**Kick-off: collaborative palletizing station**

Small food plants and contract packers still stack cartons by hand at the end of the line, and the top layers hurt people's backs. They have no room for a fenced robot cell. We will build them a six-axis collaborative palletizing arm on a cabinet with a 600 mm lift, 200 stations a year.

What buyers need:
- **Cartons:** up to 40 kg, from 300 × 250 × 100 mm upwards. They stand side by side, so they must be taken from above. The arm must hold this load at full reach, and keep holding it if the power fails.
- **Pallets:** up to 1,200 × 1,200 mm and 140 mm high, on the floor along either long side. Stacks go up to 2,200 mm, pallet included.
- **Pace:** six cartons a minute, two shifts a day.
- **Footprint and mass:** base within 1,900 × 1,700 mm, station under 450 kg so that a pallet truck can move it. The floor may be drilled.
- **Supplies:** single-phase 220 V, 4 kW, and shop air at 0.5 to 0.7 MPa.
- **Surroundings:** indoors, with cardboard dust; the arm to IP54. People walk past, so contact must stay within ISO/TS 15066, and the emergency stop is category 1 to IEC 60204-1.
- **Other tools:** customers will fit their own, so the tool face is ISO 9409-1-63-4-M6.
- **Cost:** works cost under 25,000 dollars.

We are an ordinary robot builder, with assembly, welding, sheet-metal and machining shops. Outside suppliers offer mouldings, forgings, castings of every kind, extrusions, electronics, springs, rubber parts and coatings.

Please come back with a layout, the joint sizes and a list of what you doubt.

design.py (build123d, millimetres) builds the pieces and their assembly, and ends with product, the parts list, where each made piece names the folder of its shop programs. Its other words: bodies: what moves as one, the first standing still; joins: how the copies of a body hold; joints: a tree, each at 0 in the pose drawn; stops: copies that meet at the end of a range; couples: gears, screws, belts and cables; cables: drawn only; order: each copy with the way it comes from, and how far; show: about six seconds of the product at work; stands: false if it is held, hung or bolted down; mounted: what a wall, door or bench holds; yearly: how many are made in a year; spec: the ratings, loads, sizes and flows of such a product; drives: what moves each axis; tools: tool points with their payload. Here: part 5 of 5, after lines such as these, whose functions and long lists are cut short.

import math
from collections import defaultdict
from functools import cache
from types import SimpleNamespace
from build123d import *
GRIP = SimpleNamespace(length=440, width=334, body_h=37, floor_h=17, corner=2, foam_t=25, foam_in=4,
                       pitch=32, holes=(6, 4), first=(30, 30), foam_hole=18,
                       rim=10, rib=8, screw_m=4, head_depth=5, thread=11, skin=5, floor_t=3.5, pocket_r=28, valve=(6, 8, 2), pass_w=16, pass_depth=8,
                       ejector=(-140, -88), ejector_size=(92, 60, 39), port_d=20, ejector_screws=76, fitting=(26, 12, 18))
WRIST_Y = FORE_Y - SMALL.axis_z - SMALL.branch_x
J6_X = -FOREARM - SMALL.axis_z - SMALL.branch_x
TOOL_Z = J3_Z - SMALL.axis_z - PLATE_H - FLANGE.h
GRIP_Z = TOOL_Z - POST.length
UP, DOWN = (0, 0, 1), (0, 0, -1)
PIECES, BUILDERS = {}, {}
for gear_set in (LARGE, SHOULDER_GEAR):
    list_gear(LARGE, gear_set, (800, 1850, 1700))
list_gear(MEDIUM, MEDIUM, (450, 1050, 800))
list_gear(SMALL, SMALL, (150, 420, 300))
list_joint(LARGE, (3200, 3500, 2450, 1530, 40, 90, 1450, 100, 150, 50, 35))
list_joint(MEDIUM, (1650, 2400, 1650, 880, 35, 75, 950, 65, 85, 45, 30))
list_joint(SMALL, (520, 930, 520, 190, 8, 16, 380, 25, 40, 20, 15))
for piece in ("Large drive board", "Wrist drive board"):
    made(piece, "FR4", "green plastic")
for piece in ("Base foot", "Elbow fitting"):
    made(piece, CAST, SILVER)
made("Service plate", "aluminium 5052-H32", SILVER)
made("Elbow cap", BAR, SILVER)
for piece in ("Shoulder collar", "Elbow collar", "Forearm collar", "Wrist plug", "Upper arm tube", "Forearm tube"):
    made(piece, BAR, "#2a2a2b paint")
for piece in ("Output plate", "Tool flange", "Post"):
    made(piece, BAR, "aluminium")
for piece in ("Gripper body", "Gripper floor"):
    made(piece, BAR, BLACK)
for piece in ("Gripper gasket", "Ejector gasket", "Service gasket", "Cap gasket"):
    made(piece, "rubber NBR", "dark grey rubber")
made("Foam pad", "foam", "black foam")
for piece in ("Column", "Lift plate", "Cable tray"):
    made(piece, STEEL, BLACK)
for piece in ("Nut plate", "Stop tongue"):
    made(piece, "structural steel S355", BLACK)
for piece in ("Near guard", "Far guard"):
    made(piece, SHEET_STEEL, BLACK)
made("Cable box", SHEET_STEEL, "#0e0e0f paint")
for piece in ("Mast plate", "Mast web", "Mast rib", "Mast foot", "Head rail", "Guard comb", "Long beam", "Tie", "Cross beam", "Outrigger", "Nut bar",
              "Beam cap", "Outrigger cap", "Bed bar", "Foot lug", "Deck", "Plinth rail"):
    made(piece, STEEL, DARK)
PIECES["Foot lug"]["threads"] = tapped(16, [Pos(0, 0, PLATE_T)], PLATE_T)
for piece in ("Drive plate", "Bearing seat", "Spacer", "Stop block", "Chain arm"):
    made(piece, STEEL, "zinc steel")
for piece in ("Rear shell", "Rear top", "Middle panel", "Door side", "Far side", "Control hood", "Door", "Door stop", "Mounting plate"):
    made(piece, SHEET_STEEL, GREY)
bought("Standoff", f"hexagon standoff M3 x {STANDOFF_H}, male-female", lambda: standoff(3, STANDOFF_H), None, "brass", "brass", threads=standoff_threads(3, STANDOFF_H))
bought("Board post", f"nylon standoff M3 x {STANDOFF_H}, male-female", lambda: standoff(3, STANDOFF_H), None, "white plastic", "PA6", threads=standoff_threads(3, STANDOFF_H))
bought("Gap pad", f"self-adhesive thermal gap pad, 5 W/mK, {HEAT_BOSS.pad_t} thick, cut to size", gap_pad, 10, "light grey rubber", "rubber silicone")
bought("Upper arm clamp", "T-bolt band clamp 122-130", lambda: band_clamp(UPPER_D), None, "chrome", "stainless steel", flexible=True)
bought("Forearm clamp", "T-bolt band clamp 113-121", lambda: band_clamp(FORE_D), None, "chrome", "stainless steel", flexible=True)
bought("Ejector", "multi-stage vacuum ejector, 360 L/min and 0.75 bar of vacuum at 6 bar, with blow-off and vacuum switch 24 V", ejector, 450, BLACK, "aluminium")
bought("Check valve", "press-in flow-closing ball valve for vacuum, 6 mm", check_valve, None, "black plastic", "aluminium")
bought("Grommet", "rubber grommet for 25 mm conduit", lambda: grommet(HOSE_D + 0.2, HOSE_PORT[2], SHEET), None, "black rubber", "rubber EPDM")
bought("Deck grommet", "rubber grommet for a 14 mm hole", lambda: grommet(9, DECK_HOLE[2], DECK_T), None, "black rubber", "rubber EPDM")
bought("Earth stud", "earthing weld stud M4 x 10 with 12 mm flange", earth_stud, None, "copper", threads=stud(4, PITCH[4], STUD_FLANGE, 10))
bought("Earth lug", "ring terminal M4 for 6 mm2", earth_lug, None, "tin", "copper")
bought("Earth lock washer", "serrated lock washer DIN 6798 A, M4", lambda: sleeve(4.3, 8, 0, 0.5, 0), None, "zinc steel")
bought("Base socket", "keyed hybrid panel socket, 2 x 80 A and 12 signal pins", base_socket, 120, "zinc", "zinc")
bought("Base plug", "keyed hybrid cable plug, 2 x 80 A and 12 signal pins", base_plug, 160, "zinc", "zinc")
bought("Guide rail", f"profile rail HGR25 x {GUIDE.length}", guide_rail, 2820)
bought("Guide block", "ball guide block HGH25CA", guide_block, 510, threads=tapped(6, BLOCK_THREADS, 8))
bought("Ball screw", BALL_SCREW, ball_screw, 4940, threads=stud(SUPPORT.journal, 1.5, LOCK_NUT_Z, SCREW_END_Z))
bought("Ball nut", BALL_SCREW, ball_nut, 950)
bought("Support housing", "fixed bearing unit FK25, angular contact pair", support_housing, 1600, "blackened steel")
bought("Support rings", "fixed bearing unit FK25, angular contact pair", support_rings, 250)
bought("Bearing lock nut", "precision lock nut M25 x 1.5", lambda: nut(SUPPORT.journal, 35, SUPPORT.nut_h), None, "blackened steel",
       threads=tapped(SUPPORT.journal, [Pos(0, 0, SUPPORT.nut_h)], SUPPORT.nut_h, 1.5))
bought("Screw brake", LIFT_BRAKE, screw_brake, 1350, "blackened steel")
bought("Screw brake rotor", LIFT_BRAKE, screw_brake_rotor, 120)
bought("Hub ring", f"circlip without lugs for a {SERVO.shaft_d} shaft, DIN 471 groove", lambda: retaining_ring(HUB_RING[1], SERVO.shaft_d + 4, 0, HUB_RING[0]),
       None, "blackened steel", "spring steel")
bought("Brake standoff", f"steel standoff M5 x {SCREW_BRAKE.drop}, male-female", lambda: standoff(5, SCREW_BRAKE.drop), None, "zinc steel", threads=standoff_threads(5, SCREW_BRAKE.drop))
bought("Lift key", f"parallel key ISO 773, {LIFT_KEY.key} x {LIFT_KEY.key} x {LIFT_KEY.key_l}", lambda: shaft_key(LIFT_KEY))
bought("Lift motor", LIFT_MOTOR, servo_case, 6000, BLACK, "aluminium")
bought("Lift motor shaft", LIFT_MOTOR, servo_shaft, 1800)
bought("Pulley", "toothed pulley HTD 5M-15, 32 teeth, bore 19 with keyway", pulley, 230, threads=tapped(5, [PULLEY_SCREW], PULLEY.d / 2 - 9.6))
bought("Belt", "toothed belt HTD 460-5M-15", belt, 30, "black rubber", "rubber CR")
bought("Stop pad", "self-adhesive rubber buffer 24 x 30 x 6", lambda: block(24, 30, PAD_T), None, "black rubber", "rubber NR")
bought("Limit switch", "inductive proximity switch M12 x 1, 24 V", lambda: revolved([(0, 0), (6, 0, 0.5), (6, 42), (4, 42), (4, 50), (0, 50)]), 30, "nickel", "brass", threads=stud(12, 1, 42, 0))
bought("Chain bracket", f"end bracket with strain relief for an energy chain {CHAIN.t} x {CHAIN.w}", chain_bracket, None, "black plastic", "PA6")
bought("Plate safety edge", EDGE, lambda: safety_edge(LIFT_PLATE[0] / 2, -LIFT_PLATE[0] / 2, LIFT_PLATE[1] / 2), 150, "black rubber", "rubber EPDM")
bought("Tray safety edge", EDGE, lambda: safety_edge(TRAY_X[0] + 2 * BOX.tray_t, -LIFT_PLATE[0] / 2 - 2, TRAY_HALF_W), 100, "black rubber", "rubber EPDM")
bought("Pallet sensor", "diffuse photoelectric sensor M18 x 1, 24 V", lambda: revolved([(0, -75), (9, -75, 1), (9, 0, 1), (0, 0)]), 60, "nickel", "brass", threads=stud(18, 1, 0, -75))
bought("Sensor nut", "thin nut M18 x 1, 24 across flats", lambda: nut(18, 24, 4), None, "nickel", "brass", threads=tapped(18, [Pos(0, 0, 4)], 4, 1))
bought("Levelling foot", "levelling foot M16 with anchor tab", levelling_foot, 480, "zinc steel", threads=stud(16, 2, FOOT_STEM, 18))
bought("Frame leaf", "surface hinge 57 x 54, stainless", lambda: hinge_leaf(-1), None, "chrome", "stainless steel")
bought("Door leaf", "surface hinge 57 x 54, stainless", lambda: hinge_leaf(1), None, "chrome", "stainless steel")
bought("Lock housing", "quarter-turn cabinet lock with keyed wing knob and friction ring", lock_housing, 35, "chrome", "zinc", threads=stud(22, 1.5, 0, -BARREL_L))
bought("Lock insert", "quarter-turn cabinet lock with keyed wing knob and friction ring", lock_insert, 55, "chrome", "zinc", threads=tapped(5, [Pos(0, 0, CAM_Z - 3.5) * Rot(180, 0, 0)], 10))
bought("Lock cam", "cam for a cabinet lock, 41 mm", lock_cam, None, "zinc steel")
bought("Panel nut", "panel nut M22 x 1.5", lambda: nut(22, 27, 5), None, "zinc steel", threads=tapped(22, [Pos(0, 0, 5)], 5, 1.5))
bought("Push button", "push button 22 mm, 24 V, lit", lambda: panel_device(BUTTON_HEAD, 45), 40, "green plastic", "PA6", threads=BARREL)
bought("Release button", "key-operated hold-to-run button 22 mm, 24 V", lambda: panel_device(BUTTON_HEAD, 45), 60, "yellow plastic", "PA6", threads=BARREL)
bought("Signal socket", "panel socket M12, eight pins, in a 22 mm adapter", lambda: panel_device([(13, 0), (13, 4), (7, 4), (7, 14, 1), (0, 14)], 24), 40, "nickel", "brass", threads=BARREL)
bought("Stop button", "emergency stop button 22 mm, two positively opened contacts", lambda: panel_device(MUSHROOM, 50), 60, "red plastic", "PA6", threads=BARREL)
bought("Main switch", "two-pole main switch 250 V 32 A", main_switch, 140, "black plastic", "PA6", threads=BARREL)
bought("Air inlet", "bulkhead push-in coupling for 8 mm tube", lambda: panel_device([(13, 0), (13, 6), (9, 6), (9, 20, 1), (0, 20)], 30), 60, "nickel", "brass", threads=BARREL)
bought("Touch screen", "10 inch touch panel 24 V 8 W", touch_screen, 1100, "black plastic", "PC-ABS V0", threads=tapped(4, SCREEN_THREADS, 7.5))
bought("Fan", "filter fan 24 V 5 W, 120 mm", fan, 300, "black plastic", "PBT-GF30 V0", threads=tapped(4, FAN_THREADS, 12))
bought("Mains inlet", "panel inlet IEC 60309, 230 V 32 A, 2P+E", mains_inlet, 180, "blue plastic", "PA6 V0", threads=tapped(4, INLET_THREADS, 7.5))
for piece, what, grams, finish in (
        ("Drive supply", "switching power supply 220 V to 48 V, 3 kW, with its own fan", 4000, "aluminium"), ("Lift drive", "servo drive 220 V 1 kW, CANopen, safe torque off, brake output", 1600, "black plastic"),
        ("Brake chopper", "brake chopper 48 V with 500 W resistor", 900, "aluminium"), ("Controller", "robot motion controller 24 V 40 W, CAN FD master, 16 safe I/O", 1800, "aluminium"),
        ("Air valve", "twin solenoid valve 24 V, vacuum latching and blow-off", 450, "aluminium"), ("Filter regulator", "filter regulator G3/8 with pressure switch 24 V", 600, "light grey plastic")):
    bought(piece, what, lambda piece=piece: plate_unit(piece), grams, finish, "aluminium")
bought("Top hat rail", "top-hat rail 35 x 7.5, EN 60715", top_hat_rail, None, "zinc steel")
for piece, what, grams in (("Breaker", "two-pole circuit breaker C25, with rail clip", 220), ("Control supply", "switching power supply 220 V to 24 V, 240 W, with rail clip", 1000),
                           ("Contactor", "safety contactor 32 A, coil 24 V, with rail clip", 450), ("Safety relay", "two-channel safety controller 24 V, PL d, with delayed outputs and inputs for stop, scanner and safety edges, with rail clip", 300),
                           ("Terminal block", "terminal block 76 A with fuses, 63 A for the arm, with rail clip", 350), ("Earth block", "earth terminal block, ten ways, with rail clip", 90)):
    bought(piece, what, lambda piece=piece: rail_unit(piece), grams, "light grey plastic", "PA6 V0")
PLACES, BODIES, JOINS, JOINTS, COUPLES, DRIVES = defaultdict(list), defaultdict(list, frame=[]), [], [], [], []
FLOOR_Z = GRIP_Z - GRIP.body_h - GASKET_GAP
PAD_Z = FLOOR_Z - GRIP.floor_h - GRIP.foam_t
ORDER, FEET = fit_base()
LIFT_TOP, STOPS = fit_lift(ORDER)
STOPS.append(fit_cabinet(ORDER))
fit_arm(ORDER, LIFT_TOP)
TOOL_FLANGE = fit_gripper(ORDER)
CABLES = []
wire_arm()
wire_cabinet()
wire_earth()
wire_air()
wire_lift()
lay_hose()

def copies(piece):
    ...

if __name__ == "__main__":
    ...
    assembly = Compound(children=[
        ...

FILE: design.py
        *copies("Large roller inner ring"),  # Large roller inner ring
        *copies("Large roller outer ring"),  # Large roller outer ring
        *copies("Large stator"),  # Large stator
        *copies("Large rotor"),  # Large rotor
        *copies("Large ball inner ring"),  # Large ball inner ring
        *copies("Large ball outer ring"),  # Large ball outer ring
        *copies("Large brake magnet"),  # Large brake magnet
        *copies("Large brake disc"),  # Large brake disc
        *copies("Large brake hub"),  # Large brake hub
        *copies("Large motor encoder ring"),  # Large motor encoder ring
        *copies("Large output encoder ring"),  # Large output encoder ring
        *copies("Large encoder reader"),  # Large encoder reader
        *copies("Large oil seal"),  # Large oil seal
        *copies("Large tube seal"),  # Large tube seal
        *copies("Large bore ring"),  # Large bore ring
        *copies("Large shaft ring"),  # Large shaft ring
        *copies("Large lip ring"),  # Large lip ring
        *copies("Large wave washer"),  # Large wave washer
        *copies("Large steady inner ring"),  # Large steady inner ring
        *copies("Large steady outer ring"),  # Large steady outer ring
        *copies("Large liner"),  # Large liner
        *copies("Large key"),  # Large key
        *copies("Elbow housing"),  # Elbow housing
        *copies("Elbow cover"),  # Elbow cover
        *copies("Elbow gasket"),  # Elbow gasket
        *copies("Elbow motor casing"),  # Elbow motor casing
        *copies("Elbow end plate"),  # Elbow end plate
        *copies("Elbow rotor shaft"),  # Elbow rotor shaft
        *copies("Elbow clamp ring"),  # Elbow clamp ring
        *copies("Elbow centre tube"),  # Elbow centre tube
        *copies("Elbow roller inner ring"),  # Elbow roller inner ring
        *copies("Elbow roller outer ring"),  # Elbow roller outer ring
        *copies("Elbow stator"),  # Elbow stator
        *copies("Elbow rotor"),  # Elbow rotor
        *copies("Elbow ball inner ring"),  # Elbow ball inner ring
        *copies("Elbow ball outer ring"),  # Elbow ball outer ring
        *copies("Elbow brake magnet"),  # Elbow brake magnet
        *copies("Elbow brake disc"),  # Elbow brake disc
        *copies("Elbow brake hub"),  # Elbow brake hub
        *copies("Elbow motor encoder ring"),  # Elbow motor encoder ring
        *copies("Elbow output encoder ring"),  # Elbow output encoder ring
        *copies("Elbow encoder reader"),  # Elbow encoder reader
        *copies("Elbow oil seal"),  # Elbow oil seal
        *copies("Elbow tube seal"),  # Elbow tube seal
        *copies("Elbow bore ring"),  # Elbow bore ring
        *copies("Elbow shaft ring"),  # Elbow shaft ring
        *copies("Elbow lip ring"),  # Elbow lip ring
        *copies("Elbow wave washer"),  # Elbow wave washer
        *copies("Elbow steady inner ring"),  # Elbow steady inner ring
        *copies("Elbow steady outer ring"),  # Elbow steady outer ring
        *copies("Elbow liner"),  # Elbow liner
        *copies("Elbow key"),  # Elbow key
        *copies("Wrist housing"),  # Wrist housing
        *copies("Wrist cover"),  # Wrist cover
        *copies("Wrist gasket"),  # Wrist gasket
        *copies("Wrist motor casing"),  # Wrist motor casing
        *copies("Wrist end plate"),  # Wrist end plate
        *copies("Wrist rotor shaft"),  # Wrist rotor shaft
        *copies("Wrist clamp ring"),  # Wrist clamp ring
        *copies("Wrist centre tube"),  # Wrist centre tube
        *copies("Wrist roller inner ring"),  # Wrist roller inner ring
        *copies("Wrist roller outer ring"),  # Wrist roller outer ring
        *copies("Wrist stator"),  # Wrist stator
        *copies("Wrist rotor"),  # Wrist rotor
        *copies("Wrist ball inner ring"),  # Wrist ball inner ring
        *copies("Wrist ball outer ring"),  # Wrist ball outer ring
        *copies("Wrist brake magnet"),  # Wrist brake magnet
        *copies("Wrist brake disc"),  # Wrist brake disc
        *copies("Wrist brake hub"),  # Wrist brake hub
        *copies("Wrist motor encoder ring"),  # Wrist motor encoder ring
        *copies("Wrist output encoder ring"),  # Wrist output encoder ring
        *copies("Wrist encoder reader"),  # Wrist encoder reader
        *copies("Wrist oil seal"),  # Wrist oil seal
        *copies("Wrist tube seal"),  # Wrist tube seal
        *copies("Wrist bore ring"),  # Wrist bore ring
        *copies("Wrist shaft ring"),  # Wrist shaft ring
        *copies("Wrist lip ring"),  # Wrist lip ring
        *copies("Wrist wave washer"),  # Wrist wave washer
        *copies("Wrist steady inner ring"),  # Wrist steady inner ring
        *copies("Wrist steady outer ring"),  # Wrist steady outer ring
        *copies("Wrist liner"),  # Wrist liner
        *copies("Wrist key"),  # Wrist key
        *copies("Large drive board"),  # Large drive board
        *copies("Wrist drive board"),  # Wrist drive board
        *copies("Base foot"),  # Base foot
        *copies("Elbow fitting"),  # Elbow fitting
        *copies("Service plate"),  # Service plate
        *copies("Elbow cap"),  # Elbow cap
        *copies("Shoulder collar"),  # Shoulder collar
        *copies("Elbow collar"),  # Elbow collar
        *copies("Forearm collar"),  # Forearm collar
        *copies("Wrist plug"),  # Wrist plug
        *copies("Upper arm tube"),  # Upper arm tube
        *copies("Forearm tube"),  # Forearm tube
        *copies("Output plate"),  # Output plate
        *copies("Tool flange"),  # Tool flange
        *copies("Post"),  # Post
        *copies("Gripper body"),  # Gripper body
        *copies("Gripper floor"),  # Gripper floor
        *copies("Gripper gasket"),  # Gripper gasket
        *copies("Ejector gasket"),  # Ejector gasket
        *copies("Service gasket"),  # Service gasket
        *copies("Cap gasket"),  # Cap gasket
        *copies("Foam pad"),  # Foam pad
        *copies("Column"),  # Column
        *copies("Lift plate"),  # Lift plate
        *copies("Cable tray"),  # Cable tray
        *copies("Nut plate"),  # Nut plate
        *copies("Stop tongue"),  # Stop tongue
        *copies("Near guard"),  # Near guard
        *copies("Far guard"),  # Far guard
        *copies("Cable box"),  # Cable box
        *copies("Mast plate"),  # Mast plate
        *copies("Mast web"),  # Mast web
        *copies("Mast rib"),  # Mast rib
        *copies("Mast foot"),  # Mast foot
        *copies("Head rail"),  # Head rail
        *copies("Guard comb"),  # Guard comb
        *copies("Long beam"),  # Long beam
        *copies("Tie"),  # Tie
        *copies("Cross beam"),  # Cross beam
        *copies("Outrigger"),  # Outrigger
        *copies("Nut bar"),  # Nut bar
        *copies("Beam cap"),  # Beam cap
        *copies("Outrigger cap"),  # Outrigger cap
        *copies("Bed bar"),  # Bed bar
        *copies("Foot lug"),  # Foot lug
        *copies("Deck"),  # Deck
        *copies("Plinth rail"),  # Plinth rail
        *copies("Drive plate"),  # Drive plate
        *copies("Bearing seat"),  # Bearing seat
        *copies("Spacer"),  # Spacer
        *copies("Stop block"),  # Stop block
        *copies("Chain arm"),  # Chain arm
        *copies("Rear shell"),  # Rear shell
        *copies("Rear top"),  # Rear top
        *copies("Middle panel"),  # Middle panel
        *copies("Door side"),  # Door side
        *copies("Far side"),  # Far side
        *copies("Control hood"),  # Control hood
        *copies("Door"),  # Door
        *copies("Door stop"),  # Door stop
        *copies("Mounting plate"),  # Mounting plate
        *copies("Standoff"),  # Standoff
        *copies("Board post"),  # Board post
        *copies("Gap pad"),  # Gap pad
        *copies("Upper arm clamp"),  # Upper arm clamp
        *copies("Forearm clamp"),  # Forearm clamp
        *copies("Ejector"),  # Ejector
        *copies("Check valve"),  # Check valve
        *copies("Grommet"),  # Grommet
        *copies("Deck grommet"),  # Deck grommet
        *copies("Earth stud"),  # Earth stud
        *copies("Earth lug"),  # Earth lug
        *copies("Earth lock washer"),  # Earth lock washer
        *copies("Base socket"),  # Base socket
        *copies("Base plug"),  # Base plug
        *copies("Guide rail"),  # Guide rail
        *copies("Guide block"),  # Guide block
        *copies("Ball screw"),  # Ball screw
        *copies("Ball nut"),  # Ball nut
        *copies("Support housing"),  # Support housing
        *copies("Support rings"),  # Support rings
        *copies("Bearing lock nut"),  # Bearing lock nut
        *copies("Screw brake"),  # Screw brake
        *copies("Screw brake rotor"),  # Screw brake rotor
        *copies("Hub ring"),  # Hub ring
        *copies("Brake standoff"),  # Brake standoff
        *copies("Lift key"),  # Lift key
        *copies("Lift motor"),  # Lift motor
        *copies("Lift motor shaft"),  # Lift motor shaft
        *copies("Pulley"),  # Pulley
        *copies("Belt"),  # Belt
        *copies("Stop pad"),  # Stop pad
        *copies("Limit switch"),  # Limit switch
        *copies("Chain bracket"),  # Chain bracket
        *copies("Plate safety edge"),  # Plate safety edge
        *copies("Tray safety edge"),  # Tray safety edge
        *copies("Pallet sensor"),  # Pallet sensor
        *copies("Sensor nut"),  # Sensor nut
        *copies("Levelling foot"),  # Levelling foot
        *copies("Frame leaf"),  # Frame leaf
        *copies("Door leaf"),  # Door leaf
        *copies("Lock housing"),  # Lock housing
        *copies("Lock insert"),  # Lock insert
        *copies("Lock cam"),  # Lock cam
        *copies("Panel nut"),  # Panel nut
        *copies("Push button"),  # Push button
        *copies("Release button"),  # Release button
        *copies("Signal socket"),  # Signal socket
        *copies("Stop button"),  # Stop button
        *copies("Main switch"),  # Main switch
        *copies("Air inlet"),  # Air inlet
        *copies("Touch screen"),  # Touch screen
        *copies("Fan"),  # Fan
        *copies("Mains inlet"),  # Mains inlet
        *copies("Drive supply"),  # Drive supply
        *copies("Lift drive"),  # Lift drive
        *copies("Brake chopper"),  # Brake chopper
        *copies("Controller"),  # Controller
        *copies("Air valve"),  # Air valve
        *copies("Filter regulator"),  # Filter regulator
        *copies("Top hat rail"),  # Top hat rail
        *copies("Breaker"),  # Breaker
        *copies("Control supply"),  # Control supply
        *copies("Contactor"),  # Contactor
        *copies("Safety relay"),  # Safety relay
        *copies("Terminal block"),  # Terminal block
        *copies("Earth block"),  # Earth block
        *copies("Cap screw M8x16"),  # Cap screw M8x16
        *copies("Nut M16"),  # Nut M16
        *copies("Nut M4"),  # Nut M4
        *copies("Cap screw M12x35"),  # Cap screw M12x35
        *copies("Cap screw M8x25"),  # Cap screw M8x25
        *copies("Thin nut M12x1"),  # Thin nut M12x1
        *copies("Cap screw M6x20"),  # Cap screw M6x20
        *copies("Cap screw M10x45"),  # Cap screw M10x45
        *copies("Cap screw M8x35"),  # Cap screw M8x35
        *copies("Washer M8"),  # Washer M8
        *copies("Nut M8"),  # Nut M8
        *copies("Set screw M5x12"),  # Set screw M5x12
        *copies("Cap screw M5x35"),  # Cap screw M5x35
        *copies("Clinch nut M5"),  # Clinch nut M5
        *copies("Cap screw M6x16"),  # Cap screw M6x16
        *copies("Cap screw M5x10"),  # Cap screw M5x10
        *copies("Cap screw M10x110"),  # Cap screw M10x110
        *copies("Cap screw M6x12"),  # Cap screw M6x12
        *copies("Cap screw M4x8"),  # Cap screw M4x8
        *copies("Clinch nut M4"),  # Clinch nut M4
        *copies("Button screw M5x8"),  # Button screw M5x8
        *copies("Button screw M4x10"),  # Button screw M4x10
        *copies("Dowel 8x20"),  # Dowel 8x20
        *copies("Button screw M3x8"),  # Button screw M3x8
        *copies("Cap screw M4x16"),  # Cap screw M4x16
        *copies("Washer M12"),  # Washer M12
        *copies("Cap screw M12x50"),  # Cap screw M12x50
        *copies("Cap screw M12x65"),  # Cap screw M12x65
        *copies("Dowel 6x50"),  # Dowel 6x50
        *copies("Cap screw M4x45"),  # Cap screw M4x45
        *copies("Set screw M3x6"),  # Set screw M3x6
        *copies("Cap screw M6x45"),  # Cap screw M6x45
        *copies("Cap screw M3x10"),  # Cap screw M3x10
        *copies("Cap screw M10x60"),  # Cap screw M10x60
        *copies("Cap screw M3x6"),  # Cap screw M3x6
        *copies("Cap screw M4x35"),  # Cap screw M4x35
        *copies("Cap screw M4x60"),  # Cap screw M4x60
        *copies("Countersunk screw M5x12"),  # Countersunk screw M5x12
        *copies("Dowel 6x16"),  # Dowel 6x16
        *copies("Cap screw M10x55"),  # Cap screw M10x55
        *copies("Dowel 5x40"),  # Dowel 5x40
        *copies("Cap screw M4x40"),  # Cap screw M4x40
        *copies("Cap screw M8x50"),  # Cap screw M8x50
        *copies("Cap screw M4x65"),  # Cap screw M4x65
        *copies("Cap screw M10x30"),  # Cap screw M10x30
        *copies("Dowel 4x12"),  # Dowel 4x12
        *copies("Cap screw M6x35"),  # Cap screw M6x35
        *copies("Dowel 4x32"),  # Dowel 4x32
        *copies("Cap screw M3x30"),  # Cap screw M3x30
        *copies("Cap screw M4x25"),  # Cap screw M4x25
        *copies("Cap screw M3x20"),  # Cap screw M3x20
        *copies("Cap screw M3x40"),  # Cap screw M3x40
        *copies("Cap screw M6x25"),  # Cap screw M6x25
        *copies("Cap screw M4x20"),  # Cap screw M4x20
        *copies("Cap screw M8x40"),  # Cap screw M8x40
    ])

product = {
    "name": "Six-axis collaborative palletizer, 40 kg, with lift",
    "yearly": 200,
    "pieces": PIECES,
    "bodies": dict(BODIES),
    "joins": JOINS,
    "joints": JOINTS,
    "stops": STOPS,
    "couples": COUPLES,
    # Each joint holds the whole payload at full stretch within its rated torque, and each brake holds 1.5 times that load.
    "drives": DRIVES,
    "tools": [{"on": TOOL_FLANGE, "at": [J6_X, WRIST_Y, TOOL_Z], "payload_kg": 40}],
    # Supply rails
    #   220 V, 18 A: inlet, main switch, breaker C25; then the 24 V supply, and through both contactors the 48 V supply and the lift drive.
    #   48 V, 62 A: drive supply, brake chopper, terminal block with its 63 A fuse; 10 mm2 from lug to lug at base, shoulder and elbow;
    #   behind a 25 A fuse on the elbow's board, 2.5 mm2 to the wrist and within it. The controller keeps each sum within its fuse.
    #   24 V, 10 A: control supply; controller, safety relay, screen, fan, valve, sensors, and in the bus cable each joint's logic and, through the safety relay, its brake.
    #   Earth: inlet, the cabinet's stud and the earth block; from there the three mains units, the mast, the rear shell, both middle panels and the door.
    # Drivers and inputs
    #   Each joint's motor (73 A rated and 110 A peak at base and shoulder, 47 and 66 A at the elbow, 13 and 34 A in the wrist; 44 V of peak back EMF at top speed),
    #   its thermistor, brake and encoders: its own drive board, by three phase leads and three signal leads. The bus is terminated at the controller and at wrist 3.
    #   Lift motor, its brake and the brake on the ball screw: the lift drive, by the motor cable and a brake lead; the encoder by its own cable.
    #   The drive closes both brakes when the column's weight leaves the motor, as when the belt breaks. The lift creeps at 50 mm/s over its lowest 100 mm and into its top end.
    #   Limit switches, push buttons, pallet sensors, conveyor socket, pressure switch, vacuum switch (in the hose) and air valve: the controller. Fan: the terminal block.
    #   Stop button, scanner socket and safety edges: the safety relay. The drives first ramp down and then hold while the relay cuts the brakes' feed; then it drops the two
    #   torque-off lines, which stop each board's gate drivers without its processor, and both contactors (IEC 60204-1, category 1). The vacuum stays on.
    #   Release button: while it is held, it feeds the brakes without drive power, and the joint that is chosen on the screen can be moved by hand.
    "cables": CABLES,
    "order": ORDER,
    "show": [{"move": {"shoulder": 32, "elbow": 8, "wrist 1": 40}, "seconds": 1.2},
             {"move": {"shoulder": 5, "elbow": 5, "wrist 1": 10, "lift": 350}, "seconds": 1.2},
             {"move": {"base": 90, "wrist 3": 180, "lift": 600, "wrist 2": 12}, "seconds": 1.8},
             {"move": {"shoulder": 40, "elbow": -15, "wrist 1": 25, "wrist 2": 0}, "seconds": 1.0},
             {"move": {"base": 0, "shoulder": 0, "elbow": 0, "wrist 1": 0, "wrist 3": 0, "lift": 0}, "seconds": 1.9}],
    # It stands by itself, but at work its feet are anchored to the floor, against a stop at full stretch.
    "stands": False,
    "mounted": FEET,
    "spec": {"grams": 360000, "volts": 220, "watts": 4000,
             "loads": [{"on": "Gripper floor-1", "newtons": 400, "way": list(DOWN), "at": [J6_X, WRIST_Y, FLOOR_Z - GRIP.floor_h]}],
             # The path is that of the vacuum, 0.75 bar under the air's pressure
             "flows": [{"of": "air", "bar": 0.75, "bore": GRIP.valve[2], "in": [J6_X + GRIP.first[0], WRIST_Y + GRIP.first[1], PAD_Z + 2],
                        "out": [J6_X + GRIP.ejector[0], WRIST_Y + GRIP.ejector[1], GRIP_Z + 2]}]},
}
